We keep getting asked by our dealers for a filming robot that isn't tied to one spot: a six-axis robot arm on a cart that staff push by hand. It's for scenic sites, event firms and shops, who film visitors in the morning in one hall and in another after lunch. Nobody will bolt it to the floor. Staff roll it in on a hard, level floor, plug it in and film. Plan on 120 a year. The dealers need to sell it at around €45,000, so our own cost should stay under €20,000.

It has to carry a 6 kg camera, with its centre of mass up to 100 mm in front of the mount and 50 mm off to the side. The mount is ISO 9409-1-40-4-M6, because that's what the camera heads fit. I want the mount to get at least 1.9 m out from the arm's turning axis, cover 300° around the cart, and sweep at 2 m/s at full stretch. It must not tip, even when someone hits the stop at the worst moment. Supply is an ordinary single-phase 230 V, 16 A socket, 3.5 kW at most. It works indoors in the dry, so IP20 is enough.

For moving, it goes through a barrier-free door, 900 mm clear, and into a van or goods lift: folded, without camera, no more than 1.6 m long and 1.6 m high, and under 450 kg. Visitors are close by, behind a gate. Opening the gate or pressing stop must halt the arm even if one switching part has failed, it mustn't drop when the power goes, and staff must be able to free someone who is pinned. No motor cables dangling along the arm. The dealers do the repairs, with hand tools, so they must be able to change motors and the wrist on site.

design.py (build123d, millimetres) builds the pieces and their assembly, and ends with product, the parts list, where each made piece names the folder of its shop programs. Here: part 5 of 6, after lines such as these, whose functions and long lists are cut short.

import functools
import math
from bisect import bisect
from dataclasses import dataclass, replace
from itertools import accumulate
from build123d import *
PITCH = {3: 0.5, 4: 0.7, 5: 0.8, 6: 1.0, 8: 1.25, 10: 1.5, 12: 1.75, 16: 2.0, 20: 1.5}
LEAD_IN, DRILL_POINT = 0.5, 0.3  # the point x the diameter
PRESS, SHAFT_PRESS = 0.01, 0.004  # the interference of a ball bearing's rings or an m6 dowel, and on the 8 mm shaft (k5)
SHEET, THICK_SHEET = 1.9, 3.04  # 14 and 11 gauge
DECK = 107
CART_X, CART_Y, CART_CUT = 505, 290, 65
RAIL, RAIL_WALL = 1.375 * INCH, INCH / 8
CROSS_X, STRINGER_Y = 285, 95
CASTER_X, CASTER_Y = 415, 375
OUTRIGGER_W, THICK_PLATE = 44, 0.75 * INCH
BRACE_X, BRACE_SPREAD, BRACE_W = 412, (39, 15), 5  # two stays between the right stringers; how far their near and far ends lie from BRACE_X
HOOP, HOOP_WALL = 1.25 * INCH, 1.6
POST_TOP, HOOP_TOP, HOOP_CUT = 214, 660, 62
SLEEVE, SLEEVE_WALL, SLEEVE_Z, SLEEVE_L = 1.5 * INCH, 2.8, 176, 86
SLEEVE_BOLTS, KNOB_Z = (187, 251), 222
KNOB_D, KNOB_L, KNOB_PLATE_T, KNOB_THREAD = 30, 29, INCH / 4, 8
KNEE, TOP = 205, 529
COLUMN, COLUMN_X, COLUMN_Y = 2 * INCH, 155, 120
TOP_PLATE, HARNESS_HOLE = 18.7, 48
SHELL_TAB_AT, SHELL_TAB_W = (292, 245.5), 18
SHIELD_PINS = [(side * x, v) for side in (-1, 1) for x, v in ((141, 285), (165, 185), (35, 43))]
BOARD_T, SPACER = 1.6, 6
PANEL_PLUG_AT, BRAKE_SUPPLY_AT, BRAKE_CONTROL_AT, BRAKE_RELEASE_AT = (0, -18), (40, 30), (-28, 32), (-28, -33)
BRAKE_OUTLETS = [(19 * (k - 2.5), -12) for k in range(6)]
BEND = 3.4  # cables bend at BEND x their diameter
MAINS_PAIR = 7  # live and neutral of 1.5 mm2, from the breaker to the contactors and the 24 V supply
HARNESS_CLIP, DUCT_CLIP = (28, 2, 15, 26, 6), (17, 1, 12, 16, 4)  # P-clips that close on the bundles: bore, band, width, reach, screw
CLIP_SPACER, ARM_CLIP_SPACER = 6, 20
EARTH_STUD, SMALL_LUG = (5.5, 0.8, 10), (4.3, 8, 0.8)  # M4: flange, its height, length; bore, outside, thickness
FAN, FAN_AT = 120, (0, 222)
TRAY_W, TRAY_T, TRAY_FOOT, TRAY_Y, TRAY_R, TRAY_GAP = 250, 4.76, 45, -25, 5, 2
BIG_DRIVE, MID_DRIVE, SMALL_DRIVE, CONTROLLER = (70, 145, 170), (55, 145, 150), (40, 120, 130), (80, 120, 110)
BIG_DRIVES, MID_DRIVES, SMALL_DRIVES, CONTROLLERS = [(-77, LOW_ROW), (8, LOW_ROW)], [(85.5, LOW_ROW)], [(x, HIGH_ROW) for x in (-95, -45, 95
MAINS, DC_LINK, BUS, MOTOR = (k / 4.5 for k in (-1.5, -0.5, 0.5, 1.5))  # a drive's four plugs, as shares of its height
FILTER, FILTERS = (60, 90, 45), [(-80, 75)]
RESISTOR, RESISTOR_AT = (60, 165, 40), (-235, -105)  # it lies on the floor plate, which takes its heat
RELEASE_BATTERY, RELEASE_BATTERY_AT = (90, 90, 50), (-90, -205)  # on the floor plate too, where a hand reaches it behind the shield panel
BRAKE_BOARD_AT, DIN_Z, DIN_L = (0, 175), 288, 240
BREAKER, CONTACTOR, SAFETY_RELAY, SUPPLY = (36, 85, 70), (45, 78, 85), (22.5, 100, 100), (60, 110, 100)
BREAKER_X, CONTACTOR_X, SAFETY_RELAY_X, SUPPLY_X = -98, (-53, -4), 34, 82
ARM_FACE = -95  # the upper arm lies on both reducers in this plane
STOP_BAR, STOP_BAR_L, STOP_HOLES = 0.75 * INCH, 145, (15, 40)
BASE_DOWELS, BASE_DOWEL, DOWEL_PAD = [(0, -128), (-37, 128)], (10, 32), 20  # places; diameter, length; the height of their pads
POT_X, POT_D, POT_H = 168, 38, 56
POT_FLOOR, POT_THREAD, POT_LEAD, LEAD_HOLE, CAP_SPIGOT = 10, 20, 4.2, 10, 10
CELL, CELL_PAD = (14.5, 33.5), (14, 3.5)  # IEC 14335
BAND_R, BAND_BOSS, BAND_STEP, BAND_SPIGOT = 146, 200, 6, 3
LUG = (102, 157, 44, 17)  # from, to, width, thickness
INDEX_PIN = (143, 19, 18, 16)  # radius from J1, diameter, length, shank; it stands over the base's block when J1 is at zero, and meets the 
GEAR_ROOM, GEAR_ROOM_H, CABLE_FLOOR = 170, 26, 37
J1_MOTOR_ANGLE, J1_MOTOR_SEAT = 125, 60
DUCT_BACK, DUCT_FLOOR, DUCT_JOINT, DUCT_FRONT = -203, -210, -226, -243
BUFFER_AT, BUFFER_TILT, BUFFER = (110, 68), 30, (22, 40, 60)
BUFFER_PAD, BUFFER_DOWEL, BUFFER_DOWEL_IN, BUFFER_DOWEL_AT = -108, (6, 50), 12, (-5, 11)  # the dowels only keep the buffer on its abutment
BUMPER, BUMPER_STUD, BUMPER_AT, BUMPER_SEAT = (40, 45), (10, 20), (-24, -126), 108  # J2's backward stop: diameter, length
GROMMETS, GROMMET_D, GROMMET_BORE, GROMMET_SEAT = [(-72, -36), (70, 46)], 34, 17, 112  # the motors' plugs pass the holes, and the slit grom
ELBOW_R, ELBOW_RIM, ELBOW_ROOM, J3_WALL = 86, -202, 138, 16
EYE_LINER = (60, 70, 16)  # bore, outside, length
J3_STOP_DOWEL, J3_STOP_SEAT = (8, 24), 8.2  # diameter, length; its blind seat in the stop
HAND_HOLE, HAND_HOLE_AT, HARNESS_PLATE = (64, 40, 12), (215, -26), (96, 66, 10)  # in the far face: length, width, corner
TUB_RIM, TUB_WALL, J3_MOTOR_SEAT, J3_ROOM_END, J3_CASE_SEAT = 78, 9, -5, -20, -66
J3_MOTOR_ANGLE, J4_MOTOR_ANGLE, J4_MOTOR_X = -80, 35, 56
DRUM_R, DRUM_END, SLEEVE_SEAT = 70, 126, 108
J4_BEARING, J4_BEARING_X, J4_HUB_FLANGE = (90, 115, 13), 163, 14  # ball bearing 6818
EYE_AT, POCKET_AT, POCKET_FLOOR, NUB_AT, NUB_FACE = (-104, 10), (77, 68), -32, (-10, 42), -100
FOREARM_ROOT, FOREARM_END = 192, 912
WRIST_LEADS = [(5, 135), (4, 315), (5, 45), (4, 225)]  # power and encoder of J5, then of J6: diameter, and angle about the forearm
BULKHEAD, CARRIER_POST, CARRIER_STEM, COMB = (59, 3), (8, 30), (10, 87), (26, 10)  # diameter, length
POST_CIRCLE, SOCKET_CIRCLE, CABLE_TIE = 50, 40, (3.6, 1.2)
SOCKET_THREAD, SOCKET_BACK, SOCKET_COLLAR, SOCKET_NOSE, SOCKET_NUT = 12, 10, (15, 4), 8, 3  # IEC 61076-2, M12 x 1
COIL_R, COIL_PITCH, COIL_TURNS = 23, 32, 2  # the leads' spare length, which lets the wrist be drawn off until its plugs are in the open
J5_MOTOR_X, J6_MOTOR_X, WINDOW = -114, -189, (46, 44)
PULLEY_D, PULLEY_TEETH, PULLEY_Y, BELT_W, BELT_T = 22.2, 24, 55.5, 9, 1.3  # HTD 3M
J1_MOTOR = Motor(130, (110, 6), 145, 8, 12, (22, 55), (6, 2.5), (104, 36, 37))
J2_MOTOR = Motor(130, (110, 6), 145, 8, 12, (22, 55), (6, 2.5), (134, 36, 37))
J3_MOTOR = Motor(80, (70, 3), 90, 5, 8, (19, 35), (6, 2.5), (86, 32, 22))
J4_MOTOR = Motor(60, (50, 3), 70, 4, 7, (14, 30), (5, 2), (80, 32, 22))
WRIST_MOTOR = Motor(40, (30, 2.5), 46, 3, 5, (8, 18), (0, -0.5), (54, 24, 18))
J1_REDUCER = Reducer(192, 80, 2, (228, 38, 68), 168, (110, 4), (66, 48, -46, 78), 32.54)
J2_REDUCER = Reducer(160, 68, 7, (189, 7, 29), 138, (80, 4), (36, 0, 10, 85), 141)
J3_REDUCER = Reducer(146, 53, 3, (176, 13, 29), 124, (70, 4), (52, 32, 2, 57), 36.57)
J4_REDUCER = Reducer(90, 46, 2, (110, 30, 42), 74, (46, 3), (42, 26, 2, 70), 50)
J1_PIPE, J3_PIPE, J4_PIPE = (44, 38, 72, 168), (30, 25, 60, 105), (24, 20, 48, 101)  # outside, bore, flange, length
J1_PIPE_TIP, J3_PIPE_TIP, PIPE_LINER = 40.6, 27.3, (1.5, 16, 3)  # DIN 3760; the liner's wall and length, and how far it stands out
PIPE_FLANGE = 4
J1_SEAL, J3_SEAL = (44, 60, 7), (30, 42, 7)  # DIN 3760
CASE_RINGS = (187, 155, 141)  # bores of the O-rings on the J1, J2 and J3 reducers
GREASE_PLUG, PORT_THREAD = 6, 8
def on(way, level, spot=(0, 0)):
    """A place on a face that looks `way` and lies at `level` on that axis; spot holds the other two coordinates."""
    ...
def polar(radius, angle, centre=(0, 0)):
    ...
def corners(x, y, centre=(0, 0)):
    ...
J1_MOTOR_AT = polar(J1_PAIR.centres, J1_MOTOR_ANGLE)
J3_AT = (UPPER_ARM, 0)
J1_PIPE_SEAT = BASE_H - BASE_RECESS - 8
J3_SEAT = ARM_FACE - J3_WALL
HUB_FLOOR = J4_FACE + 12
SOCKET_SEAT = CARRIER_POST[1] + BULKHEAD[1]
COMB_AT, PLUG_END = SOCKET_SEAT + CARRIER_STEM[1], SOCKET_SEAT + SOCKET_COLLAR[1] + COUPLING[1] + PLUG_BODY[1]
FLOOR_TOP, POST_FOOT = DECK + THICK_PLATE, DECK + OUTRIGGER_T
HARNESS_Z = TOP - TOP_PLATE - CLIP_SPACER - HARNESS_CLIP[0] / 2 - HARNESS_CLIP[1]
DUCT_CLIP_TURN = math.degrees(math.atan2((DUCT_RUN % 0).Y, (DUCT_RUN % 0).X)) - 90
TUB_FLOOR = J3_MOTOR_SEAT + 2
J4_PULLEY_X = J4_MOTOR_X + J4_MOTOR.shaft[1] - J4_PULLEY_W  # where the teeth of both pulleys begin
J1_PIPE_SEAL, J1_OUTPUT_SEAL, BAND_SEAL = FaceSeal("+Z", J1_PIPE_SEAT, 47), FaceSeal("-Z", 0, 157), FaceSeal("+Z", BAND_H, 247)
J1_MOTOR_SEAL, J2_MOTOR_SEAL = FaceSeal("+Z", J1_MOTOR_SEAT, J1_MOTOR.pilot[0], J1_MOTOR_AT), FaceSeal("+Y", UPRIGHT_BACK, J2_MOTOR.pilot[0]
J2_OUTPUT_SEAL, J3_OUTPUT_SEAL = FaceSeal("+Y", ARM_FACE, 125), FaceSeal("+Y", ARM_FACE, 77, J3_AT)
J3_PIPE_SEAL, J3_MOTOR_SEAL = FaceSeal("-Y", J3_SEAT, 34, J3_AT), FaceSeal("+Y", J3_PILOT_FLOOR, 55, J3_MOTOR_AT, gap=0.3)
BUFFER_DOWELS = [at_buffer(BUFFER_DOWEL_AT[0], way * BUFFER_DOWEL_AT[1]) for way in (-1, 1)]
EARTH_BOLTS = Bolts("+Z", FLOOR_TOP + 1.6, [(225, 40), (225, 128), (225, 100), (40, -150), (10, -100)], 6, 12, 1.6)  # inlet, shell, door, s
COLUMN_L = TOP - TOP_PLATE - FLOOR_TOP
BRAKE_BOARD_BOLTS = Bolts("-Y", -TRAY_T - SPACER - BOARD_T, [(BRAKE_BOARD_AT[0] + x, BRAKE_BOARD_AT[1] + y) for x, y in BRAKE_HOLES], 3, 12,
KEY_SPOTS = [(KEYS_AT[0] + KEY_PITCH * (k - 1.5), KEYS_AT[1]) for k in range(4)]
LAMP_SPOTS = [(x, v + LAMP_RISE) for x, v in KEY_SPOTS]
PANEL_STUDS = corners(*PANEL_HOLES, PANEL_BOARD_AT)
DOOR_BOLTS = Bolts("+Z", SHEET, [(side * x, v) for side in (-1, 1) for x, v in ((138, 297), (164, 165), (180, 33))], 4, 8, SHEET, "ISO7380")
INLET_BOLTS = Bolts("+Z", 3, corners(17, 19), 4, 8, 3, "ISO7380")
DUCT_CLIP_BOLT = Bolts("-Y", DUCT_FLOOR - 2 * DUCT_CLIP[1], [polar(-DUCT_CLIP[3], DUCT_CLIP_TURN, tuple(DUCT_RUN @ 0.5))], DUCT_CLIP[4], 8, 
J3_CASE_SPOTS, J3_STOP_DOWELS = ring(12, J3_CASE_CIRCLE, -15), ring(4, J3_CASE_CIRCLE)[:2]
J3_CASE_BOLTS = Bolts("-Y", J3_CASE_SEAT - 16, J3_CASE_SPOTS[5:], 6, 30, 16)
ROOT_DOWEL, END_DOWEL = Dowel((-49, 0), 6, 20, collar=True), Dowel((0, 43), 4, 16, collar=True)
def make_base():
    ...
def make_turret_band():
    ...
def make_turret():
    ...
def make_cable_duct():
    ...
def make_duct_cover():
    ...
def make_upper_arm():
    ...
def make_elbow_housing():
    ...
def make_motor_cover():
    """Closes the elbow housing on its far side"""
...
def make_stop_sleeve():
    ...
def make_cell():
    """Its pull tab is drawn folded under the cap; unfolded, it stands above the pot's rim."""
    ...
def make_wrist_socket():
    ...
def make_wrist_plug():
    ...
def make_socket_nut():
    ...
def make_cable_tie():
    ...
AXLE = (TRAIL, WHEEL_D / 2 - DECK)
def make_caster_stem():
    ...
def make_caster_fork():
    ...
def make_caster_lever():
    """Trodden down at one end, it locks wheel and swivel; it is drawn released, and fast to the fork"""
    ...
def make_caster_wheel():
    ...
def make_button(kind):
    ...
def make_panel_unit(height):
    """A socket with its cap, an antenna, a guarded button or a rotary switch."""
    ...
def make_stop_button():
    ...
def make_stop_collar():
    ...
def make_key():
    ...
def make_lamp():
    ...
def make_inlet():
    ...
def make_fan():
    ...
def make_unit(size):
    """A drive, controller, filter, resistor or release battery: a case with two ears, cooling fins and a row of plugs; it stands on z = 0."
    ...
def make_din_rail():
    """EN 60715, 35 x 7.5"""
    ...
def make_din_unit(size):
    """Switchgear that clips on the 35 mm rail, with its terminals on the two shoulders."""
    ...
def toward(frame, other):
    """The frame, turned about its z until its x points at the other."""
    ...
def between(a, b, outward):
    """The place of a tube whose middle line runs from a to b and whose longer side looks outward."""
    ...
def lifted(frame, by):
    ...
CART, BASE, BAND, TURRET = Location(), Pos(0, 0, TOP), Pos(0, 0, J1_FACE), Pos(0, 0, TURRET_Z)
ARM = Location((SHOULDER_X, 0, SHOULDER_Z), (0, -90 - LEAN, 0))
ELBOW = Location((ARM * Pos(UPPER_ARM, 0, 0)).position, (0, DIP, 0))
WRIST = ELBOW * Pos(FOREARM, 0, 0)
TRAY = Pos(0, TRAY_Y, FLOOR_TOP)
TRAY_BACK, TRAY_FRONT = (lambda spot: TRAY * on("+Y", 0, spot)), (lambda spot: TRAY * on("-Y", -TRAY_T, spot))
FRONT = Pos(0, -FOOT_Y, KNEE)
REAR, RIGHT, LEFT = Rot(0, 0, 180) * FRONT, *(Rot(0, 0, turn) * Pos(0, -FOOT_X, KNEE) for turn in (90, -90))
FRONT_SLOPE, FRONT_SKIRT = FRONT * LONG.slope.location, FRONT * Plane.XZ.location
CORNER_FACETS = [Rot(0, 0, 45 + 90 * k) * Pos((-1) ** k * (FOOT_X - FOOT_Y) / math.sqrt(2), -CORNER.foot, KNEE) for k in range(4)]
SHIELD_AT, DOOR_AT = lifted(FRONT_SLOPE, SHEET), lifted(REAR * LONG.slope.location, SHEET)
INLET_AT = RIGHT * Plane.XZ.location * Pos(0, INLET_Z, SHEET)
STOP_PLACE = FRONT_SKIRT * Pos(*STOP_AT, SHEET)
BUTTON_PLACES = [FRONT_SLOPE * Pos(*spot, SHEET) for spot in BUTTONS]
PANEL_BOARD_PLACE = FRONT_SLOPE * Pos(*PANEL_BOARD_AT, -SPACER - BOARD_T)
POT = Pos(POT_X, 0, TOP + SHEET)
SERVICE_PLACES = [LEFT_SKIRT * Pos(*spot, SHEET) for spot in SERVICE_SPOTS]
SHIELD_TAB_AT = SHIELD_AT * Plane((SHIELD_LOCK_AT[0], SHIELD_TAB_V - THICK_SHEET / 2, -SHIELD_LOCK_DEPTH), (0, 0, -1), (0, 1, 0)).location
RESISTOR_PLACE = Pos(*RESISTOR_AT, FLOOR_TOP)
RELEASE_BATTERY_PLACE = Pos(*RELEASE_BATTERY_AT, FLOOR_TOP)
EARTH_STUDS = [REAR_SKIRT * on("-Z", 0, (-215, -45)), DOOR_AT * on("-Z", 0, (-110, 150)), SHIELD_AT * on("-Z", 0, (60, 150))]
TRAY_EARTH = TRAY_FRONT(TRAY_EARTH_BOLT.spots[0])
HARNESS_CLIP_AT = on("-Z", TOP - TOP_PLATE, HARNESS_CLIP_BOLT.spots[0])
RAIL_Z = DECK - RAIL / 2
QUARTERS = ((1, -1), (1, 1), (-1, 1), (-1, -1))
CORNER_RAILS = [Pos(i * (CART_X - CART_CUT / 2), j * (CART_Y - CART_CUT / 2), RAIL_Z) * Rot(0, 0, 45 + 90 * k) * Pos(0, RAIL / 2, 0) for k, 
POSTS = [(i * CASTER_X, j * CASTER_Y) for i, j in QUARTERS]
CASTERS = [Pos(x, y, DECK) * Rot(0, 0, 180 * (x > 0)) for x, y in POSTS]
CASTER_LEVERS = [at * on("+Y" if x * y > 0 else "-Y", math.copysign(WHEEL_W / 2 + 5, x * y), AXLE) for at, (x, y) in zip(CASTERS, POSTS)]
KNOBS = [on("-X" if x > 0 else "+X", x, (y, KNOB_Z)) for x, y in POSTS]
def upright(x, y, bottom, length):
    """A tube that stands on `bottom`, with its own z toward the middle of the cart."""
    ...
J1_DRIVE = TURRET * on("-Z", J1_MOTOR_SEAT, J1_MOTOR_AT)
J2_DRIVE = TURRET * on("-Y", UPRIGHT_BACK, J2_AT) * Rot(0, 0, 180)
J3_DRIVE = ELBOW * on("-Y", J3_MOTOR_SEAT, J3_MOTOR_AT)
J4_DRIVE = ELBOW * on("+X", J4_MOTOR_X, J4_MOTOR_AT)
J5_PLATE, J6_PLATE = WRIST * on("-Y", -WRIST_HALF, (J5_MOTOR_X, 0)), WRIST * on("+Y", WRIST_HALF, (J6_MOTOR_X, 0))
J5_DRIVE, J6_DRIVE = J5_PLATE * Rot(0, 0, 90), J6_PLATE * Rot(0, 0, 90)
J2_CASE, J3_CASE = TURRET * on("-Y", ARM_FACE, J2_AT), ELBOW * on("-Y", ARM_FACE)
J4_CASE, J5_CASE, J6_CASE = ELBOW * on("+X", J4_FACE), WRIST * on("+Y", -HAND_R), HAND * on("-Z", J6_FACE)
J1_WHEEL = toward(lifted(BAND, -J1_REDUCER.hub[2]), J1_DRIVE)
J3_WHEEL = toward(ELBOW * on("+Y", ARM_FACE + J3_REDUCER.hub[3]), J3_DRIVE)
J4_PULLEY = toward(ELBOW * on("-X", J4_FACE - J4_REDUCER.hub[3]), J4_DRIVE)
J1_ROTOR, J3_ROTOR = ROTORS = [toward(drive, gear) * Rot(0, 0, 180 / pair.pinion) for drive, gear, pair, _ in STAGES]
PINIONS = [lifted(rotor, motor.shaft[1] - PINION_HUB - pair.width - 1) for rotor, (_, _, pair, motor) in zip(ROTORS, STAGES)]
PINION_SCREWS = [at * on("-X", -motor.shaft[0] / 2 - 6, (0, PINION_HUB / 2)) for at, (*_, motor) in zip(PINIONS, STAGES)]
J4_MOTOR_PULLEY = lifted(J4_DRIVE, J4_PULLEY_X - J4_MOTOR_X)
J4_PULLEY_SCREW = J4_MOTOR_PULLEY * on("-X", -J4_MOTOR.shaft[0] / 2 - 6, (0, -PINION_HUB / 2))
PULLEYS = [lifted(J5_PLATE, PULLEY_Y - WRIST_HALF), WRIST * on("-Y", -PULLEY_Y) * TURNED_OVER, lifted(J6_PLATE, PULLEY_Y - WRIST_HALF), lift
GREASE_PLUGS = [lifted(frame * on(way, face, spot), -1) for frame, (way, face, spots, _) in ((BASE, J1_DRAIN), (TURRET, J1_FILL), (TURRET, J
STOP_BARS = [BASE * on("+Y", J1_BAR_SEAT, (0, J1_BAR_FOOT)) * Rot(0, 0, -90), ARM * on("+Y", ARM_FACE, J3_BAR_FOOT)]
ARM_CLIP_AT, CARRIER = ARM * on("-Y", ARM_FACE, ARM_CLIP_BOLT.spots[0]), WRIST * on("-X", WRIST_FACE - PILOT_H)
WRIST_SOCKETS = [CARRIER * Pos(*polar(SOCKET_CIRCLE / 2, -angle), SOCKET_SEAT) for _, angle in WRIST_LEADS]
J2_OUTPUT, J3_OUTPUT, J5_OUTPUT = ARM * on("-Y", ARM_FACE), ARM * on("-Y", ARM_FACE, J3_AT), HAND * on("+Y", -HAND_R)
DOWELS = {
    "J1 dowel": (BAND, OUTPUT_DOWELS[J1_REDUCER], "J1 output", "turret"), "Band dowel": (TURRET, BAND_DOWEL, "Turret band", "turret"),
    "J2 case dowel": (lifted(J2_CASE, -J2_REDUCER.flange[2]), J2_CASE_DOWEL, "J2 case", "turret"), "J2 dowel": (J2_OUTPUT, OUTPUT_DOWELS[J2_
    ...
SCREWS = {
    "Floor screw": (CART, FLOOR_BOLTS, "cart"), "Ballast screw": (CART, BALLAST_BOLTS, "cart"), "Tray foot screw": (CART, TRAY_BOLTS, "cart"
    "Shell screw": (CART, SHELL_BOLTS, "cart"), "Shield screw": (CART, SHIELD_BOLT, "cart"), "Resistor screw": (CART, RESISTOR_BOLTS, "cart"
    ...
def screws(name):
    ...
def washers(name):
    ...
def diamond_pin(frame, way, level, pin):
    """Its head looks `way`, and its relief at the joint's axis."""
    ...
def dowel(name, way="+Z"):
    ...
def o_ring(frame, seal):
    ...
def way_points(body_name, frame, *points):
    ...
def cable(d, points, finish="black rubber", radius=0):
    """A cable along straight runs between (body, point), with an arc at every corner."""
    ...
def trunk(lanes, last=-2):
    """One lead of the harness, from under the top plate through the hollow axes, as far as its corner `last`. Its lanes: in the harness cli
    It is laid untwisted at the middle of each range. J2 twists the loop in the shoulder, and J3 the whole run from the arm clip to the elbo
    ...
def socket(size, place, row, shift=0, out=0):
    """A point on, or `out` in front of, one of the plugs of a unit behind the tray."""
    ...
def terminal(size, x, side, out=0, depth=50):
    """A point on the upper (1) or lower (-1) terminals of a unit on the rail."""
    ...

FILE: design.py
def all_cables():
    in_cart, in_turret, in_elbow = (functools.partial(way_points, *where) for where in (("cart", CART), ("turret", TURRET), ("elbow", ELBOW)))
    in_forearm, in_wrist, in_carrier = (functools.partial(way_points, "forearm", frame) for frame in (ELBOW, WRIST, CARRIER))
    drives = [*((BIG_DRIVE, at) for at in BIG_DRIVES), (MID_DRIVE, MID_DRIVES[0]), *((SMALL_DRIVE, at) for at in SMALL_DRIVES)]
    controller = (CONTROLLER, CONTROLLERS[0])
    (ax, ay), (bx, by) = GROMMETS
    j1_plug, j1_encoder = ((J1_MOTOR_AT[0], J1_MOTOR_AT[1] - r, J1_MOTOR_SEAT + z) for r, z in ((83, 80), (60, 158)))

    def to_turret(d, in_clip, in_pipe, *tail):
        return d, trunk((in_clip, in_pipe), 2) + in_turret(*tail)

    def to_elbow(d, lane, rise, *tail):
        lanes = ((lane[0], lane[1] + 5.3), (lane[0], lane[1] + 1), lane)
        return d, trunk(lanes) + in_elbow((-lane[1], rise, -lane[0]), *tail)

    def to_wrist(k, lane):
        (d, angle), x, z = WRIST_LEADS[k], -lane[1], -lane[0]
        _, route = to_elbow(d, lane, 17 - x, (32, 17 - x, z), (70, -x, z))
        in_comb, start, count = (COMB[0] - d) / 2, COMB_AT + COMB[1] + 45, 6 * COIL_TURNS
        coil = [(COIL_R / math.cos(math.pi / 6), 90 + 60 * n, start + COIL_PITCH * (n + 1.5) / 6) for n in range(count - 2)]
        end = start + COIL_TURNS * COIL_PITCH
        way = [(SOCKET_CIRCLE / 2, 0, PLUG_END), (SOCKET_CIRCLE / 2, 0, PLUG_END + 8), (in_comb, 0, COMB_AT - 8), (in_comb, 0, COMB_AT + COMB[1] + 6),
               (COIL_R, 0, start), *coil, (COIL_R, 0, end), (in_comb, 0, end + 60)]
        return d, route + in_forearm((HUB_FLOOR + 10, -x, z)) + in_carrier(*((*polar(r, turn - angle), height) for r, turn, height in way[::-1]))

    def pigtail(k, *tail):
        d, angle = WRIST_LEADS[k]
        way = [(SOCKET_CIRCLE / 2, SOCKET_SEAT - SOCKET_BACK), (SOCKET_CIRCLE / 2, SOCKET_SEAT - SOCKET_BACK - 4), (14, 0)]
        return cable(d, in_carrier(*((*polar(r, -angle), height) for r, height in way)) + in_wrist(*tail))

    # power and brake, then encoder, for each axis
    leads = [to_turret(10, (5.05, -6.9), (11, -1), (-13, -6, 70), (ax, ay + 2, 70), (ax, ay + 2, j1_plug[2] - 4), j1_plug),
             to_turret(5, (10.5, 1.4), (11, 7), (-12, -8, 56), (ax, ay - 5, 56), (ax, ay - 5, 160), (j1_encoder[0], -18, j1_encoder[2]), j1_encoder),
             to_turret(10, (-5.05, -6.9), (-11, -1), (13, -7, 70), (bx, by - 3, 70), (bx, by - 3, 172), (96, 94, 172)),
             to_turret(5, (-10.5, 1.4), (-11, 7), (12, -8, 56), (60, -5, 56), (bx, by + 5, 56), (bx, by + 5, 145), (96, 196, 150), (96, 196, 186)),
             to_elbow(7, (4.4, -1.6), 6, (12.5, 32, -25), (12.5, 50.5, -25)),
             to_elbow(4.5, (-5.9, -0.9), 4, (-14, 22, -12), (-14, 85, -16), (12.5, 124, -14), (12.5, 124, -34)),
             to_elbow(5.5, (0.3, 5.4), 14, (-4, 12, 67), (-4, 37.6, 66)),
             to_elbow(4.5, (-4.5, 3.9), 12, (-62, 10, 30), (-67, 18, 56), (-67, 40, 56)),
             to_wrist(0, (-1.3, 0.4)), to_wrist(1, (4.8, 3.9)), to_wrist(2, (-3.1, -4.8)), to_wrist(3, (1.2, -6.1))]
    cables = [pigtail(0, (-228, -9, 14), (-200, -9, 26.5), (-165, -9, 26.5), (-150, -9.5, 4), (-136.5, -9.5, 0)),
              pigtail(1, (-228, 9, -14), (-200, 14, -26), (-165, 26, -26), (-145, 37, -2), (-129.3, 37, 0)),
              pigtail(2, (-232, 9.5, 0), (-211.5, 9.5, 0)), pigtail(3, (-233, -12, -4), (-218, -36, 0), (-204.3, -37, 0))]
    for k, (d, route) in enumerate(leads):
        (size, place), shift, (_, (x, _, z)) = drives[k // 2], (-4, 5)[k % 2], route[0]
        bend = socket(size, place, MOTOR, shift, 4.2 * d)
        rise = [(0.4 * bend[0] + x, 172, 375), (x, 152, z)] if size is not SMALL_DRIVE else [(0.35 * bend[0] + x, 150, z - 10), (x, 125, z)]
        cables.append(cable(d, in_cart(socket(size, place, MOTOR, shift), bend, *rise) + route[1:]))

    def link(d, a, b, row, finish):
        way, out = math.copysign(4, b[1][0] - a[1][0]), BEND * d + 2
        front = max(socket(*unit, row, 0, out)[1] for unit in (a, b))
        ends = socket(*a, row, -way), socket(*b, row, way)
        return cable(d, in_cart(ends[0], *((x, front, z) for x, _, z in ends), ends[1]), finish)

    def from_behind(side, z, unit, row, shift):
        plug_front = socket(*unit, row, shift, 28)
        return (side * 200, 185, z), (plug_front[0] + side * 55, max(185, plug_front[1]), z), plug_front, socket(*unit, row, shift)

    def round_tray(side, z, *to):
        return (side * 200, -165, z), *from_behind(side, z, *to)

    def jumper(d, a, b, side, finish, depth=50):
        out = 22 + max(a[0][1], b[0][1]) / 2
        return cable(d, in_cart(terminal(*a, side, 0, depth), terminal(*a, side, out - a[0][1] / 2, depth), terminal(*b, side, out - b[0][1] / 2, depth), terminal(*b, side, 0, depth)), finish)

    def behind(place, depth, x=0, y=0):
        return [tuple((place * Pos(x, y, -z)).position) for z in (depth, depth + 22)]

    def hanging(size, x, depth, z):
        return terminal(size, x, -1, 0, depth)[:2] + (z,), terminal(size, x, -1, 0, depth)

    def over_relay(shift):
        """Up in front of the safety relay, and down into one of its upper terminals."""
        x = SAFETY_RELAY_X + shift
        return terminal(SAFETY_RELAY, x, -1, 40, 125), terminal(SAFETY_RELAY, x, 1, 22, 125), terminal(SAFETY_RELAY, x, 1, 22, 76), terminal(SAFETY_RELAY, x, 1, 0, 76)

    def front_unit(size, place, row):
        x, y, z = place[0] - size[0] / 8, TRAY_Y - TRAY_T - size[2], FLOOR_TOP + place[1] + row * size[1]
        return (x, y, z), (x, y - 40, z)

    def on_brake_board(x, v):
        return [tuple((TRAY_FRONT(BRAKE_BOARD_AT) * Pos(x, v, SPACER + BOARD_T + out)).position) for out in (0, 32)]

    def from_left(k, z):
        """From a unit in the left skirt round the columns to the tray's front."""
        start, bend = behind(SERVICE_PLACES[k], 40)
        return start, (-240, *bend[1:]), (-215, -30, z), (-205, -170, z)

    def bond(k, lug, *via):
        (x, y), leaving = EARTH_BOLTS.spots[k], [tuple((lug * Pos(u, 0, z)).position) for u, z in ((4, 2.5), (22, 7))]
        return cable(3, in_cart(*leaving, *via, (x + 28, y, FLOOR_TOP + 3), (x + 5, y, FLOOR_TOP + 3)), "green plastic")

    chain = [drives[k] for k in (0, 1, 2, 5, 3, 4)]
    first, second, relay, supply = (CONTACTOR, CONTACTOR_X[0]), (CONTACTOR, CONTACTOR_X[1]), (SAFETY_RELAY, SAFETY_RELAY_X), (SUPPLY, SUPPLY_X)
    inlet, (earth_x, earth_y) = behind(INLET_AT, 22), EARTH_BOLTS.spots[0]
    resistor, thermal_switch = ([tuple((RESISTOR_PLACE * Pos(-RESISTOR[0] / 8, row * RESISTOR[1], z)).position) for z in (RESISTOR[2], 105)] for row in (MOTOR, MAINS))
    battery_out, battery_in = ([tuple((RELEASE_BATTERY_PLACE * Pos(-RELEASE_BATTERY[0] / 8, row * RELEASE_BATTERY[1], RELEASE_BATTERY[2] + out)).position) for out in (0, 24)]
                               for row in (MAINS, DC_LINK))
    return cables + [
        cable(8, in_cart(inlet[0], (240, 0, inlet[0][2]), (100, -104, 160), (-30, -125, 165), *front_unit(FILTER, FILTERS[0], MAINS)[::-1]), "grey plastic"),
        cable(4, in_cart(*behind(INLET_AT, 22, 9), (earth_x + 25, earth_y, FLOOR_TOP + 3), (earth_x + 5, earth_y, FLOOR_TOP + 3)), "green plastic"),
        bond(1, EARTH_STUDS[0], (185, 240, 150), (255, 175, 141)), bond(2, EARTH_STUDS[1], (50, 225, 180), (200, 215, 165), (270, 140, 145)),
        bond(3, EARTH_STUDS[2], (90, -215, 290), (10, -225, 190), (75, -190, 136)), bond(4, TRAY_EARTH, (42, -65, 150)),
        cable(7.5, in_cart(*front_unit(FILTER, FILTERS[0], MOTOR), *hanging(BREAKER, BREAKER_X, 45, 320)), "grey plastic"),
        jumper(MAINS_PAIR, (BREAKER, BREAKER_X), first, 1, "brown plastic", 40), jumper(MAINS_PAIR, first, second, -1, "brown plastic", 35),
        jumper(MAINS_PAIR, (BREAKER, BREAKER_X), supply, 1, "brown plastic", 25),
        cable(7.5, in_cart(terminal(*second, 1, 0, 55), terminal(*second, 1, 32, 55), (-55, -135, 470), (-70, -170, 330), *round_tray(-1, 240, chain[0], MAINS, -7)), "grey plastic"),
        link(7.5, *chain[:2], MAINS, "grey plastic"), *(link(7.5, a, b, DC_LINK, "orange plastic") for a, b in zip(chain, chain[1:])),
        *(link(5, a, b, BUS, "green plastic") for a, b in zip(chain, [*chain[1:], controller])),
        cable(7.5, in_cart(*resistor, *from_behind(-1, 228, chain[0], DC_LINK, 7)), "white plastic"),
        cable(4, in_cart(*thermal_switch, (-190, -200, 240), (-10, -200, 280), *over_relay(5)), "yellow plastic"),
        jumper(4, supply, relay, 1, "blue plastic", 65), jumper(3, relay, second, -1, "blue plastic", 58), jumper(3, relay, first, -1, "blue plastic", 64),
        cable(4, in_cart(*hanging(*supply, 60, 320)[::-1], (95, -165, 300), *round_tray(1, 300, controller, MAINS, -8)), "blue plastic"),
        cable(4, in_cart(*hanging(*relay, 72, 335)[::-1], (70, -165, 308), *round_tray(1, 308, controller, MAINS, 0)), "yellow plastic"),
        cable(4, in_cart(*hanging(*relay, 54, 300)[::-1], (-20, -165, 285), *round_tray(-1, 285, chain[0], BUS, 5)), "yellow plastic"),
        cable(4, in_cart(*on_brake_board(*BRAKE_SUPPLY_AT), terminal(*relay, -1, 0, 38)), "blue plastic"),
        cable(5, in_cart(*on_brake_board(*BRAKE_CONTROL_AT), (60, -165, 292), *round_tray(1, 292, controller, MAINS, 8)), "grey plastic"),
        *(cable(3, in_cart(*on_brake_board(*spot), (spot[0] - 20, -165, 250 + 5 * k), *round_tray(-1, 250 + 5 * k, unit, MOTOR, 1)), "blue plastic")
          for k, (spot, unit) in enumerate(zip(BRAKE_OUTLETS, drives))),
        cable(5, in_cart(*behind(STOP_PLACE, 37), (60, -190, 200), *hanging(*relay, 78, 280)), "yellow plastic"),
        cable(4, in_cart(*behind(BUTTON_PLACES[2], 40), (70, -190, 260), *hanging(*relay, 46, 325)), "blue plastic"),
        *(cable(4, in_cart(*behind(place, 40), *round_tray(1, z, controller, MOTOR, shift)), "grey plastic") for place, z, shift in zip(BUTTON_PLACES, (270, 277), (-10, -5))),
        cable(5, in_cart(*behind(PANEL_BOARD_PLACE, 0, *PANEL_PLUG_AT), *round_tray(1, 284, controller, MOTOR, 0)), "grey plastic"),
        *(cable(5, in_cart(*from_left(k, z), (-10, -175, z), *hanging(*relay, depth, 260)), "yellow plastic") for k, z, depth in ((0, 196, 28), (1, 203, 33))),
        *(cable(5, in_cart(*behind(SERVICE_PLACES[k], 40), *from_behind(-1, z, controller, DC_LINK, shift)), "grey plastic") for k, z, shift in ((2, 296, -8), (3, 303, 0), (4, 310, 8))),
        cable(5, in_cart(*from_left(5, 210), (-60, -165, 225), *on_brake_board(*BRAKE_RELEASE_AT)[::-1]), "blue plastic"),
        cable(3, in_cart(*behind(SERVICE_PLACES[5], 40, -6), *behind(SERVICE_PLACES[6], 40, 6)[::-1]), "blue plastic"),
        cable(4, in_cart(*behind(SERVICE_PLACES[5], 40, 0, 6), (-252, 66, 245), (-222, 10, 250), (-205, -190, 250), (-20, -190, 290), *over_relay(-5)), "yellow plastic"),
        cable(4, in_cart(*from_left(6, 217), (20, -165, 235), *on_brake_board(BRAKE_SUPPLY_AT[0] + 4, BRAKE_SUPPLY_AT[1])[::-1]), "blue plastic"),
        cable(4, in_cart(*from_left(6, 223), *battery_out[::-1]), "blue plastic"),
        cable(4, in_cart(*battery_in, (40, -165, 245), *hanging(*supply, 45, 300)), "blue plastic"),
        cable(3, in_cart(*behind(DOOR_AT, 25, FAN_AT[0] - 52, FAN_AT[1] + 40), socket(*controller, MOTOR, 5, 20), socket(*controller, MOTOR, 5))),
        cable(2.5, in_cart((POT_X + POT_LEAD, 0, TOP + SHEET + POT_FLOOR), (POT_X + POT_LEAD, 0, HARNESS_Z), (70, 105, 485), socket(*controller, MOTOR, 10, 22), socket(*controller, MOTOR, 10)), "red plastic"),
    ]


# ---------------------------------------------------------------- words for the product's lists

WHITE, DARK, BLACK = "#e6e6e8 paint", "#47484c paint", "#1a1a1c paint"


def made(name, material, finish=None, **more):
    return {name: {"folder": name.lower().replace(" ", "_"), "material": material, "finish": finish or material, **more}}


def bought(name, what, part=None, **more):
    """A bought piece; the tapped holes of `part` are listed with it."""
    taps = [(cut, on(cut.way, cut.level, spot)) for cut in (part.cuts if part else ()) if cut.kind == "tap" for spot in cut.spots]
    threads = [thread(False, cut.d, PITCH[cut.d], at.position, lifted(at, -cut.depth).position) for cut, at in taps]
    return {name: {"bought": what, **({"threads": threads} if threads else {}), **more}}


def painted(name):
    """The fasteners that are white or zinc-plated like what they sit in; the others are black."""
    if name in ("Panel stud", "Sleeve screw", "Sleeve nut"):
        return {"finish": WHITE}
    return {"finish": "zinc steel"} if name in ("Foot screw", "J1 case screw", "Lid screw", "Shield screw", "Shell screw", "Elbow cover screw", "Forearm screw", "Wrist screw", "Near cover screw", "Far cover screw") else {}


def thread(male, d, pitch, start, end):
    return {"male": male, "d": d, "pitch": pitch, "from": list(start), "to": list(end)}


def servo(axis, what, brake, grams):
    """A servo motor's four parts, with their shares of its mass."""
    parts = (("stator", 0.56, BLACK), ("rotor", 0.24, "steel"), ("brake", 0.16, BLACK), ("encoder", 0.04, "black plastic"))
    return {f"{axis} {part}": {"bought": f"AC servo motor {what}, 230 V, with shaft seal, 24 V brake set to {brake} N m within 10 %, and 17-bit multi-turn encoder",
                               "finish": finish, "material": "steel", "grams": round(share * grams)} for part, share, finish in parts}


def gearing(axis, what, grams, reducer, case, finish="steel"):
    """A reducer's three parts, with their shares of its mass."""
    parts = (("case", case, finish), ("output", make_output(reducer), "steel"), ("input", make_input(reducer), "steel"))
    density = grams / sum(shape.volume for _, shape, _ in parts)
    return {name: entry for part, shape, look in parts
            for name, entry in bought(f"{axis} {part}", what, shape, finish=look, material="steel", grams=round(density * shape.volume)).items()}


def copies(name, count=None):
    return [f"{name}-{k + 1}" for k in range(count or len(SCREWS[name][1].spots))]


def firsts(*names):
    return [name if name[-1].isdigit() or name[0] == "@" else f"{name}-1" for name in names]


def washer_copies(name):
    return [copy.replace("screw", "washer") for copy in copies(name)] if SCREWS[name][1].washers else []


def moving(body_name, *names):
    """The copies of a body: those named, and its dowels, screws and washers."""
    own = [name for name, (_, _, owner) in SCREWS.items() if owner == body_name]
    return firsts(*names, *(name for name, (*_, owner) in DOWELS.items() if owner == body_name)) + [copy for name in own for copy in copies(name) + washer_copies(name)]


def motor_parts(axis):
    return firsts(*(f"{axis} {part}" for part in ("stator", "rotor", "brake", "encoder")))


def motor_case(axis):
    return [copy for copy in motor_parts(axis) if "rotor" not in copy]


def reducer_parts(axis):
    return firsts(*(f"{axis} {part}" for part in ("case", "output", "input")))


def way_of(frame, way="+Z"):
    return list(Plane(frame * on(way, 0)).z_dir)


def put(names, frame=CART, way="+Z", travel=60):
    return {"put": firsts(*([names] if isinstance(names, str) else names)), "from": way_of(frame, way), "travel": travel}


def drive_in(name, more=0):
    frame, bolts, _ = SCREWS[name]
    return put(copies(name), frame, bolts.way, bolts.length + 2 + more)


def drive_on_washers(name, more=0):
    frame, bolts, _ = SCREWS[name]
    return [put(washer_copies(name), frame, bolts.way, 20 + more), drive_in(name, more)]


def press_in(name, way="+Z"):
    frame, pin, _, _ = DOWELS[name]
    return put(name, frame, way, pin.length)


def drive_round(name, more=0):
    """Screws of a ring that are brought to their holes from the side, one by one."""
    frame, bolts, _ = SCREWS[name]
    middle = (frame * on(bolts.way, bolts.seat)).position
    back = Vector(way_of(frame, bolts.way)) * (bolts.length + 2 + more)
    return [{"put": [copy], "path": [list(back), list(((frame * on(bolts.way, bolts.seat, spot)).position - middle).normalized() * 150)]}
            for copy, spot in zip(copies(name), bolts.spots)]


def group(name, first, *steps):
    return {"group": name, "steps": [{"put": firsts(*([first] if isinstance(first, str) else first))}, *steps]}


def hinge(name, parent, child, frame, way="+Z", **more):
    return {"name": name, "type": "hinge", "on": parent, "moves": child, "at": list(frame.position), "axis": way_of(frame, way), **more}


def earthed(k):
    return [put(f"{name}-{k}", EARTH_STUDS[k - 1], travel=15) for name in ("Earth stud", "Bonding lug", "Earth nut")]


def geared_motor(axis, k):
    return group(f"{axis} motor", motor_parts(axis), put(f"{axis} pinion", PINIONS[k]), put(f"Pinion screw-{k + 1}", PINION_SCREWS[k], travel=8))


def belted_motor(axis, k, plate):
    return group(f"{axis} motor", motor_parts(axis), put(f"Motor plate-{k + 1}", plate, travel=25), drive_in(f"{axis} motor screw"),
                 put(f"Pulley-{2 * k + 1}", plate, travel=20), put(f"Pulley screw-{2 * k + 1}", plate, "+X", 12))


if __name__ == "__main__":
    assembly = Compound(children=[
        *[Rot(0, 0, turn) * Pos(0, RAIL / 2 - CART_Y, RAIL_Z) * make_side_rail() for turn in (0, 180)],  # Side rail
        *[Rot(0, 0, turn) * Pos(0, RAIL / 2 - CART_X, RAIL_Z) * make_end_rail() for turn in (90, 270)],  # End rail
        *[at * make_corner_rail() for at in CORNER_RAILS],  # Corner rail
        *[Pos(x, 0, RAIL_Z) * Rot(0, 0, math.copysign(90, x)) * make_cross_member() for x in (CROSS_X, -CROSS_X)],  # Cross member

        *[Pos(i * (CROSS_X + (RAIL + STRINGER_L) / 2), j * STRINGER_Y, RAIL_Z) * make_stringer() for i, j in QUARTERS],  # Stringer
        *[Pos(BRACE_X, 0, DECK - 7) * Rot(0, turn, 0) * Pos(0, 0, -THICK_SHEET / 2) * make_brace() for turn in (0, 180)],  # Brace
        *[Pos(x, y, DECK) * Rot(0, 0, 180 * (y > 0)) * make_outrigger() for x, y in POSTS],  # Outrigger
        *[upright(x, y, POST_FOOT, POST_L) * make_post() for x, y in POSTS],  # Post
        *[at * make_caster_stem() for at in CASTERS],  # Locking caster stem
        *[at * make_caster_fork() for at in CASTERS],  # Locking caster fork
        *[at * on("-Y", 0, AXLE) * make_caster_wheel() for at in CASTERS],  # Locking caster wheel
        *[at * make_caster_lever() for at in CASTER_LEVERS],  # Locking caster lever
        *[Pos(0, 0, z - KNOB_Z) * at * make_crush_tube() for z in SLEEVE_BOLTS for at in KNOBS],  # Crush tube
        *[upright(x, y, SLEEVE_Z, SLEEVE_L) * make_hoop_sleeve() for x, y in POSTS],  # Hoop sleeve
        *[lifted(at, SLEEVE / 2) * Rot(0, 0, 180 * (at.position.X > 0)) * make_knob_plate() for at in KNOBS],  # Knob plate
        *[lifted(at, HOOP / 2) * make_clamp_knob() for at in KNOBS],  # Clamp knob
        *[at * Pos(0, 0, -SLEEVE / 2) * Rot(180, 0, 0) * make_screw("ISO7380", 6, 50) for z in SLEEVE_BOLTS for at in (Pos(0, 0, z - KNOB_Z) * k for k in KNOBS)],  # Sleeve screw
        *[lifted(Pos(0, 0, z - KNOB_Z) * at, SLEEVE / 2 + KNOB_PLATE_T) * make_nut(6, 3) for z in SLEEVE_BOLTS for at in KNOBS],  # Sleeve nut
        *[between((x, y, POST_TOP), (x, y, POST_TOP + LEG_L), (0, y, 0)) * make_hoop_leg() for x, y in POSTS],  # Hoop leg
        *[between((x, y, HOOP_TOP - HOOP_CUT), (x, y - math.copysign(HOOP_CUT, y), HOOP_TOP), (0, y, CASTER_Y)) * make_hoop_corner() for x, y in POSTS],  # Hoop corner
        *[between((x, -1, HOOP_TOP), (x, 1, HOOP_TOP), (0, 0, 1)) * make_hoop_bar() for x in (CASTER_X, -CASTER_X)],  # Hoop bar
        Pos(0, 0, DECK) * make_floor_plate(),  # Floor plate-1
        *screws("Floor screw"),  # Floor screw
        *[Pos(*spot, FLOOR_TOP) * make_ring(6.4, 12, EARTH_BOLTS.grip) for spot in EARTH_BOLTS.spots],  # Earth lug
        *[at * make_earth_stud() for at in EARTH_STUDS],  # Earth stud
        *[at * make_ring(*SMALL_LUG) for at in [*(lifted(stud, EARTH_STUD[1]) for stud in EARTH_STUDS), TRAY_EARTH]],  # Bonding lug
        *[lifted(at, EARTH_STUD[1] + SMALL_LUG[2]) * make_nut(4) for at in EARTH_STUDS],  # Earth nut
        *screws("Tray earth screw"),  # Tray earth screw
        *screws("Earth screw"),  # Earth screw
        *[Pos(0, 0, DECK - k * THICK_PLATE) * make_ballast_plate() for k in (1, 2)],  # Ballast plate
        on("-Z", DECK - 2 * THICK_PLATE) * make_keel_plate(),  # Keel plate-1
        *screws("Ballast screw"),  # Ballast screw
        *[upright(x, y, FLOOR_TOP, COLUMN_L) * make_column() for x, y in corners(COLUMN_X, COLUMN_Y)],  # Column
        Pos(0, 0, TOP - TOP_PLATE) * make_top_plate(),  # Top plate-1
        Pos(0, 0, TOP) * make_grommet(HARNESS_HOLE, 20, 2.5),  # Harness grommet-1
        on("-Z", TOP - TOP_PLATE, (POT_X + POT_LEAD, 0)) * make_grommet(LEAD_HOLE, 30, 1),  # Lead grommet-1
        HARNESS_CLIP_AT * make_ring(6.4, 12, CLIP_SPACER),  # Clip spacer-1
        lifted(HARNESS_CLIP_AT, CLIP_SPACER) * make_p_clip(*HARNESS_CLIP),  # Harness clip-1
        *screws("Harness clip screw"),  # Harness clip screw
        TRAY * make_tray(),  # Tray-1
        *screws("Tray foot screw"),  # Tray foot screw
        *screws("Tray top screw"),  # Tray top screw
        *[TRAY_BACK(at) * make_unit(BIG_DRIVE) for at in BIG_DRIVES],  # Large servo drive
        *[TRAY_BACK(at) * make_unit(MID_DRIVE) for at in MID_DRIVES],  # Middle servo drive
        *[TRAY_BACK(at) * make_unit(SMALL_DRIVE) for at in SMALL_DRIVES],  # Small servo drive
        *[TRAY_BACK(at) * make_unit(CONTROLLER) for at in CONTROLLERS],  # Controller
        *screws("Drive screw"),  # Drive screw
        *[TRAY_FRONT(at) * make_unit(FILTER) for at in FILTERS],  # Mains filter
        RESISTOR_PLACE * make_unit(RESISTOR),  # Braking resistor-1
        *screws("Resistor screw"),  # Resistor screw
        RELEASE_BATTERY_PLACE * make_unit(RELEASE_BATTERY),  # Release battery-1
        *screws("Release battery screw"),  # Release battery screw
        *screws("Filter screw"),  # Filter screw
        TRAY_FRONT((0, DIN_Z)) * make_din_rail(),  # Mounting rail-1
        *screws("Rail screw"),  # Rail screw
        TRAY_FRONT((BREAKER_X, DIN_Z)) * make_din_unit(BREAKER),  # Breaker-1
        *[TRAY_FRONT((x, DIN_Z)) * make_din_unit(CONTACTOR) for x in CONTACTOR_X],  # Contactor
        TRAY_FRONT((SAFETY_RELAY_X, DIN_Z)) * make_din_unit(SAFETY_RELAY),  # Safety relay-1
        TRAY_FRONT((SUPPLY_X, DIN_Z)) * make_din_unit(SUPPLY),  # Power supply-1
        lifted(TRAY_FRONT(BRAKE_BOARD_AT), SPACER) * make_brake_board(),  # Brake board-1
        *[at * make_ring(3.2, 6, SPACER) for at in [*map(TRAY_FRONT, BRAKE_BOARD_BOLTS.spots), *(FRONT_SLOPE * Pos(*s, -SPACER) for s in PANEL_STUDS)]],  # Spacer
        *screws("Board screw"),  # Board screw
        Pos(0, 0, TOP) * make_shell_lid(),  # Shell lid-1
        *screws("Lid screw"),  # Lid screw
        FRONT * make_front_facet(),  # Front facet-1
        REAR * make_rear_facet(),  # Rear facet-1
        LEFT * make_left_facet(),  # Left facet-1
        RIGHT * make_right_facet(),  # Right facet-1
        *[at * make_corner_facet() for at in CORNER_FACETS],  # Corner facet
        *[Pos(i * SHELL_TAB_AT[0], j * SHELL_TAB_AT[1], DECK) * Rot(0, 0, 90 * k - 45) * make_shell_tab() for k, (i, j) in enumerate(QUARTERS)],  # Shell tab
        *screws("Shell screw"),  # Shell screw
        SHIELD_AT * make_shield_panel(),  # Shield panel-1
        *[SHIELD_AT * on("-Z", 0, spot) * make_shield_pin() for spot in SHIELD_PINS],  # Shield pin
        SHIELD_TAB_AT * make_shield_tab(),  # Shield tab-1
        *screws("Shield screw"),  # Shield screw
        *[at * on("-Z", -SHEET, spot) * make_clinch_nut() for at, bolts in ((DOOR_AT, DOOR_BOLTS), (INLET_AT, INLET_BOLTS)) for spot in bolts.spots],  # Clinch nut
        DOOR_AT * make_rear_door(),  # Rear door-1
        *screws("Door screw"),  # Door screw
        DOOR_AT * Pos(*FAN_AT) * make_fan(),  # Fan-1
        *screws("Fan screw"),  # Fan screw
        INLET_AT * make_inlet(),  # Mains inlet-1
        *screws("Inlet screw"),  # Inlet screw
        BUTTON_PLACES[0] * make_button("push"),  # Start button-1
        BUTTON_PLACES[1] * make_button("selector"),  # Selector-1
        BUTTON_PLACES[2] * make_button("push"),  # Reset button-1
        STOP_PLACE * make_stop_collar(),  # Stop collar-1
        lifted(STOP_PLACE, 3) * make_stop_button(),  # Stop button-1
        *[at * make_panel_unit(14) for at in SERVICE_PLACES[:3]],  # Signal socket
        SERVICE_PLACES[3] * make_panel_unit(10),  # Network socket-1
        SERVICE_PLACES[4] * make_panel_unit(24),  # Antenna-1
        SERVICE_PLACES[5] * make_panel_unit(20),  # Brake selector-1
        SERVICE_PLACES[6] * make_panel_unit(12),  # Release button-1
        *[lifted(at, -SHEET - 5) * make_ring(22, 29, 5, LEAD_IN) for at in (*BUTTON_PLACES, STOP_PLACE, *SERVICE_PLACES)],  # Panel nut
        PANEL_BOARD_PLACE * make_panel_board(),  # Panel board-1
        *[FRONT_SLOPE * on("-Z", SHEET, spot) * make_ring(0, 3, 12, 0.3) for spot in PANEL_STUDS],  # Panel stud
        *[FRONT_SLOPE * on("-Z", -SPACER - BOARD_T, spot) * make_nut(3) for spot in PANEL_STUDS],  # Board nut
        *[FRONT_SLOPE * Pos(*spot, -SPACER) * make_key() for spot in KEY_SPOTS],  # Key
        *[FRONT_SLOPE * Pos(*spot, -SPACER) * make_lamp() for spot in LAMP_SPOTS[:3]],  # Green lamp
        FRONT_SLOPE * Pos(*LAMP_SPOTS[3], -SPACER) * make_lamp(),  # Fault lamp-1
        POT * make_battery_pot(),  # Battery pot-1
        POT * Pos(-1.95, 0, POT_FLOOR) * make_cell(),  # Encoder battery-1
        lifted(POT, POT_H - CAP_SPIGOT - CELL_PAD[1]) * make_ring(0, *CELL_PAD),  # Battery pad-1
        lifted(POT, POT_H) * make_battery_cap(),  # Battery cap-1
        *screws("Pot screw"),  # Pot screw
        BASE * make_base(),  # Base-1
        *[BASE * Pos(*spot, -12) * make_ring(0, *BASE_DOWEL, 0.8) for spot in BASE_DOWELS],  # Base dowel
        *[at * make_stop_bar() for at in STOP_BARS],  # Stop bar
        *[at * on("-X", STOP_BAR_L, (0, STOP_BAR / 2)) * make_stop_sleeve() for at in STOP_BARS],  # Stop sleeve
        *screws("J1 bar screw"),  # J1 bar screw
        *screws("J3 bar screw"),  # J3 bar screw
        *screws("Foot screw"),  # Foot screw
        *[at * make_set_screw(GREASE_PLUG, GREASE_PLUG) for at in GREASE_PLUGS],  # Grease plug
        o_ring(BASE, J1_PIPE_SEAL),  # J1 pipe O-ring-1
        lifted(BASE, J1_PIPE_SEAT) * make_j1_pipe(),  # J1 pipe-1
        *screws("J1 pipe screw"),  # J1 pipe screw
        lifted(BASE, J1_PIPE_SEAT + J1_PIPE[3] + PIPE_LINER[2] - PIPE_LINER[1]) * make_ring(J1_PIPE[1] - 2 * PIPE_LINER[0], J1_PIPE[1], PIPE_LINER[1], 0.3),  # J1 pipe liner-1
        BAND * make_j1_case(),  # J1 case-1
        BAND * make_output(J1_REDUCER),  # J1 output-1
        toward(BAND, J1_DRIVE) * make_input(J1_REDUCER),  # J1 input-1
        lifted(BAND, -o_ring_depth(J1_REDUCER)) * make_o_ring(CASE_RINGS[0]),  # J1 case O-ring-1
        o_ring(BAND, J1_OUTPUT_SEAL),  # J1 output O-ring-1
        *screws("J1 case screw"),  # J1 case screw
        BAND * make_turret_band(),  # Turret band-1
        *screws("J1 output screw"),  # J1 output screw
        dowel("J1 dowel"),  # J1 dowel-1
        dowel("Band dowel"),  # Band dowel-1
        BAND * make_index_lug(),  # Index lug-1
        BAND * Pos(INDEX_PIN[0], 0, BAND_STEP - LUG[3]) * make_index_pin(),  # Index pin-1
        *screws("Lug screw"),  # Lug screw
        J1_WHEEL * make_j1_wheel(),  # J1 wheel-1
        *screws("J1 wheel screw"),  # J1 wheel screw
        o_ring(BAND, BAND_SEAL),  # Band O-ring-1
        *[o_ring(TURRET, seal) for seal in (J1_MOTOR_SEAL, J2_MOTOR_SEAL)],  # Motor O-ring
        TURRET * make_turret(),  # Turret-1
        *screws("Band screw"),  # Band screw
        TURRET * on("-Z", GEAR_ROOM_H + J1_SEAL[2]) * make_lip_seal(*J1_SEAL),  # J1 seal-1
        *[TURRET * on("+Z", GROMMET_SEAT, spot) * make_grommet(GROMMET_D, 7, (GROMMET_D - GROMMET_BORE) / 2) for spot in GROMMETS],  # Grommet
        TURRET * on("-Y", BUFFER_PAD, BUFFER_AT) * Rot(0, 0, BUFFER_TILT) * make_buffer(),  # Buffer-1
        *[TURRET * on("-Y", BUFFER_PAD + BUFFER_DOWEL_IN, spot) * make_ring(0, *BUFFER_DOWEL, 0.6) for spot in BUFFER_DOWELS],  # Buffer dowel
        TURRET * on("+Z", BUMPER_SEAT, BUMPER_AT) * make_bumper(),  # Bumper-1
        J1_DRIVE * make_motor_stator(J1_MOTOR),  # J1 stator-1
        J1_ROTOR * make_motor_rotor(J1_MOTOR),  # J1 rotor-1
        J1_DRIVE * make_motor_brake(J1_MOTOR),  # J1 brake-1
        J1_DRIVE * make_motor_encoder(J1_MOTOR),  # J1 encoder-1
        PINIONS[0] * make_j1_pinion(),  # J1 pinion-1
        *screws("J1 motor screw"),  # J1 motor screw
        J2_CASE * make_j2_case(),  # J2 case-1
        J2_OUTPUT * make_output(J2_REDUCER),  # J2 output-1
        J2_CASE * make_input(J2_REDUCER),  # J2 input-1
        lifted(J2_CASE, -o_ring_depth(J2_REDUCER)) * make_o_ring(CASE_RINGS[1]),  # J2 case O-ring-1
        o_ring(ARM, J2_OUTPUT_SEAL),  # J2 output O-ring-1
        *screws("J2 case screw"),  # J2 case screw
        *washers("J2 case screw"),  # J2 case washer
        dowel("J2 case dowel", "-Z"),  # J2 case dowel-1
        dowel("J2 dowel"),  # J2 dowel-1
        *screws("J2 output screw"),  # J2 output screw
        J2_DRIVE * make_motor_stator(J2_MOTOR),  # J2 stator-1
        J2_DRIVE * Rot(0, 0, 180) * make_motor_rotor(J2_MOTOR),  # J2 rotor-1
        J2_DRIVE * make_motor_brake(J2_MOTOR),  # J2 brake-1
        J2_DRIVE * make_motor_encoder(J2_MOTOR),  # J2 encoder-1
        *screws("J2 motor screw"),  # J2 motor screw
        TURRET * make_cable_duct(),  # Cable duct-1
        *screws("Duct screw"),  # Duct screw
        TURRET * on("-Y", DUCT_FLOOR, DUCT_CLIP_BOLT.spots[0]) * Rot(0, 0, DUCT_CLIP_TURN) * make_p_clip(*DUCT_CLIP),  # Duct clip-1
        *screws("Duct clip screw"),  # Duct clip screw
        TURRET * make_duct_cover(),  # Duct cover-1
        *screws("Duct cover screw"),  # Duct cover screw
        ARM * make_upper_arm(),  # Upper arm-1
        ARM * on("+Y", J3_SEAT - PIPE_FLANGE, J3_AT) * make_j3_pipe(),  # J3 pipe-1
        *screws("J3 pipe screw"),  # J3 pipe screw
        ARM * on("-Y", J3_SEAT - PIPE_FLANGE, J3_AT) * make_grommet(J3_PIPE[1], 10, 2),  # J3 pipe grommet-1
        ARM * on("+Y", DUCT_BACK + 1) * make_ring(*EYE_LINER, LEAD_IN),  # Eye liner-1
        ARM * on("-Y", ARM_FACE + THICK_SHEET, HAND_HOLE_AT) * make_harness_plate(),  # Harness plate-1
        *screws("Harness plate screw"),  # Harness plate screw
        ARM_CLIP_AT * make_ring(4.3, 8, ARM_CLIP_SPACER),  # Arm clip spacer-1
        lifted(ARM_CLIP_AT, ARM_CLIP_SPACER) * Rot(0, 0, 90) * make_p_clip(*DUCT_CLIP),  # Arm clip-1
        *screws("Arm clip screw"),  # Arm clip screw
        ARM * on("-Y", ELBOW_RIM, J3_AT) * make_elbow_cover(),  # Elbow cover-1
        *screws("Elbow cover screw"),  # Elbow cover screw
        J3_CASE * make_case(J3_REDUCER),  # J3 case-1
        J3_OUTPUT * make_output(J3_REDUCER),  # J3 output-1
        toward(J3_CASE, J3_DRIVE) * make_input(J3_REDUCER),  # J3 input-1
        lifted(J3_CASE, -o_ring_depth(J3_REDUCER)) * make_o_ring(CASE_RINGS[2]),  # J3 case O-ring-1
        o_ring(ARM, J3_OUTPUT_SEAL),  # J3 output O-ring-1
        o_ring(ARM, J3_PIPE_SEAL),  # J3 pipe O-ring-1
        o_ring(ELBOW, J3_MOTOR_SEAL),  # J3 motor O-ring-1
        *screws("J3 case screw"),  # J3 case screw
        *screws("J3 output screw"),  # J3 output screw
        *washers("J3 output screw"),  # J3 output washer
        dowel("J3 case dowel", "-Z"),  # J3 case dowel-1
        dowel("J3 dowel"),  # J3 dowel-1
        ELBOW * on("-Y", J3_CASE_BOLTS.seat) * make_j3_stop(),  # J3 stop-1
        *[ELBOW * on("-Y", J3_CASE_SEAT, spot) * make_ring(0, J3_STOP_DOWEL[0] + PRESS, J3_STOP_DOWEL[1], 0.8) for spot in J3_STOP_DOWELS],  # Stop dowel
        *screws("J3 stop screw"),  # J3 stop screw
        J3_WHEEL * make_j3_wheel(),  # J3 wheel-1
        *screws("J3 wheel screw"),  # J3 wheel screw
        ELBOW * make_elbow_housing(),  # Elbow housing-1
        ELBOW * on("-Y", J3_ROOM_END + J3_SEAL[2]) * make_lip_seal(*J3_SEAL),  # J3 seal-1
        ELBOW * on("-X", EYE_AT[0], (0, EYE_AT[1])) * make_eye_bolt(),  # Eye bolt-1
        *screws("Pocket screw"),  # Pocket screw
        *screws("Back screw"),  # Back screw
        ELBOW * on("+Y", TUB_FLOOR) * make_grommet(J3_SEAL[1] - 6, 6, (J3_SEAL[1] - 6 - DUCT_CLIP[0]) / 2),  # Elbow bung-1
        J3_DRIVE * make_motor_stator(J3_MOTOR),  # J3 stator-1
        J3_ROTOR * make_motor_rotor(J3_MOTOR),  # J3 rotor-1
        J3_DRIVE * make_motor_brake(J3_MOTOR),  # J3 brake-1
        J3_DRIVE * make_motor_encoder(J3_MOTOR),  # J3 encoder-1
        PINIONS[1] * make_j3_pinion(),  # J3 pinion-1
        *screws("J3 motor screw"),  # J3 motor screw
        ELBOW * on("+X", J4_MOTOR_X) * make_j4_bracket(),  # J4 bracket-1
        *screws("Bracket screw"),  # Bracket screw
        *washers("Bracket screw"),  # Bracket washer
        J4_DRIVE * make_motor_stator(J4_MOTOR),  # J4 stator-1
        J4_DRIVE * make_motor_rotor(J4_MOTOR),  # J4 rotor-1
        J4_DRIVE * make_motor_brake(J4_MOTOR),  # J4 brake-1
        J4_DRIVE * make_motor_encoder(J4_MOTOR),  # J4 encoder-1
        J4_MOTOR_PULLEY * make_j4_motor_pulley(),  # J4 motor pulley-1
        toward(ELBOW * on("+X", J4_PULLEY_X + 1), J4_DRIVE) * make_j4_belt(),  # J4 belt-1
        *[at * make_set_screw(5, 6) for at in (*PINION_SCREWS, J4_PULLEY_SCREW)],  # Pinion screw
        *screws("J4 motor screw"),  # J4 motor screw
        ELBOW * make_motor_cover(),  # Motor cover-1
        *screws("Motor cover screw"),  # Motor cover screw
        ELBOW * on("+X", SLEEVE_SEAT) * make_j4_housing(),  # J4 housing-1
        J4_CASE * make_case(J4_REDUCER),  # J4 case-1
        J4_CASE * make_output(J4_REDUCER),  # J4 output-1
        toward(J4_CASE, J4_DRIVE) * make_input(J4_REDUCER),  # J4 input-1

        *screws("J4 case screw"),  # J4 case screw
        J4_PULLEY * make_j4_pulley(),  # J4 pulley-1
        *screws("J4 pulley screw"),  # J4 pulley screw
        J4_CASE * make_j4_hub(),  # J4 hub-1
        dowel("J4 dowel"),  # J4 dowel-1
        ELBOW * on("+X", J4_BEARING_X) * make_ring(J4_BEARING[0], 102.4, J4_BEARING[2], 0.6),  # J4 bearing inner ring-1
        ELBOW * on("+X", J4_BEARING_X) * make_ring(102.6, *J4_BEARING[1:], 0.6),  # J4 bearing outer ring-1
        *screws("J4 output screw"),  # J4 output screw
        ELBOW * on("-X", HUB_FLOOR + PIPE_FLANGE) * make_j4_pipe(),  # J4 pipe-1
        *screws("J4 pipe screw"),  # J4 pipe screw
        ELBOW * Pos(FOREARM_ROOT, 0, 0) * make_forearm(),  # Forearm-1
        diamond_pin(ELBOW, "+X", FOREARM_ROOT, ROOT_DOWEL),  # Root dowel-1
        *screws("Forearm screw"),  # Forearm screw
        CARRIER * make_plug_carrier(),  # Plug carrier-1
        *screws("Carrier screw"),  # Carrier screw
        *[at * make_wrist_socket() for at in WRIST_SOCKETS[::2]],  # Power socket
        *[at * make_wrist_socket() for at in WRIST_SOCKETS[1::2]],  # Encoder socket
        *[lifted(at, -BULKHEAD[1] - SOCKET_NUT) * make_socket_nut() for at in WRIST_SOCKETS],  # Socket nut
        *[lifted(at, SOCKET_COLLAR[1]) * make_wrist_plug() for at in WRIST_SOCKETS[::2]],  # Power plug
        *[lifted(at, SOCKET_COLLAR[1]) * make_wrist_plug() for at in WRIST_SOCKETS[1::2]],  # Encoder plug
        lifted(CARRIER, COMB_AT + COMB[1] / 2) * make_cable_tie(),  # Cable tie-1
        WRIST * make_wrist_body(),  # Wrist body-1
        diamond_pin(ELBOW, "-X", FOREARM_END, END_DOWEL),  # Wrist dowel-1
        *screws("Wrist screw"),  # Wrist screw
        *[at * make_motor_plate() for at in (J5_PLATE, J6_PLATE)],  # Motor plate
        *screws("J5 plate screw"),  # J5 plate screw
        *screws("J6 plate screw"),  # J6 plate screw
        J5_DRIVE * make_motor_stator(WRIST_MOTOR),  # J5 stator-1
        J5_PLATE * make_motor_rotor(WRIST_MOTOR),  # J5 rotor-1
        J5_DRIVE * make_motor_brake(WRIST_MOTOR),  # J5 brake-1
        J5_DRIVE * make_motor_encoder(WRIST_MOTOR),  # J5 encoder-1
        *screws("J5 motor screw"),  # J5 motor screw
        J6_DRIVE * make_motor_stator(WRIST_MOTOR),  # J6 stator-1
        J6_PLATE * make_motor_rotor(WRIST_MOTOR),  # J6 rotor-1
        J6_DRIVE * make_motor_brake(WRIST_MOTOR),  # J6 brake-1
        J6_DRIVE * make_motor_encoder(WRIST_MOTOR),  # J6 encoder-1
        *screws("J6 motor screw"),  # J6 motor screw
        *[at * make_pulley() for at in PULLEYS],  # Pulley
        *[at * on("+X", 9.5, (0, 6)) * make_set_screw(3, 6) for at in PULLEYS],  # Pulley screw
        WRIST * on("-Y", -PULLEY_Y - 1.5) * make_belt(-J5_MOTOR_X),  # J5 belt-1
        WRIST * on("+Y", PULLEY_Y + 1.5) * make_belt(-J6_MOTOR_X),  # J6 belt-1
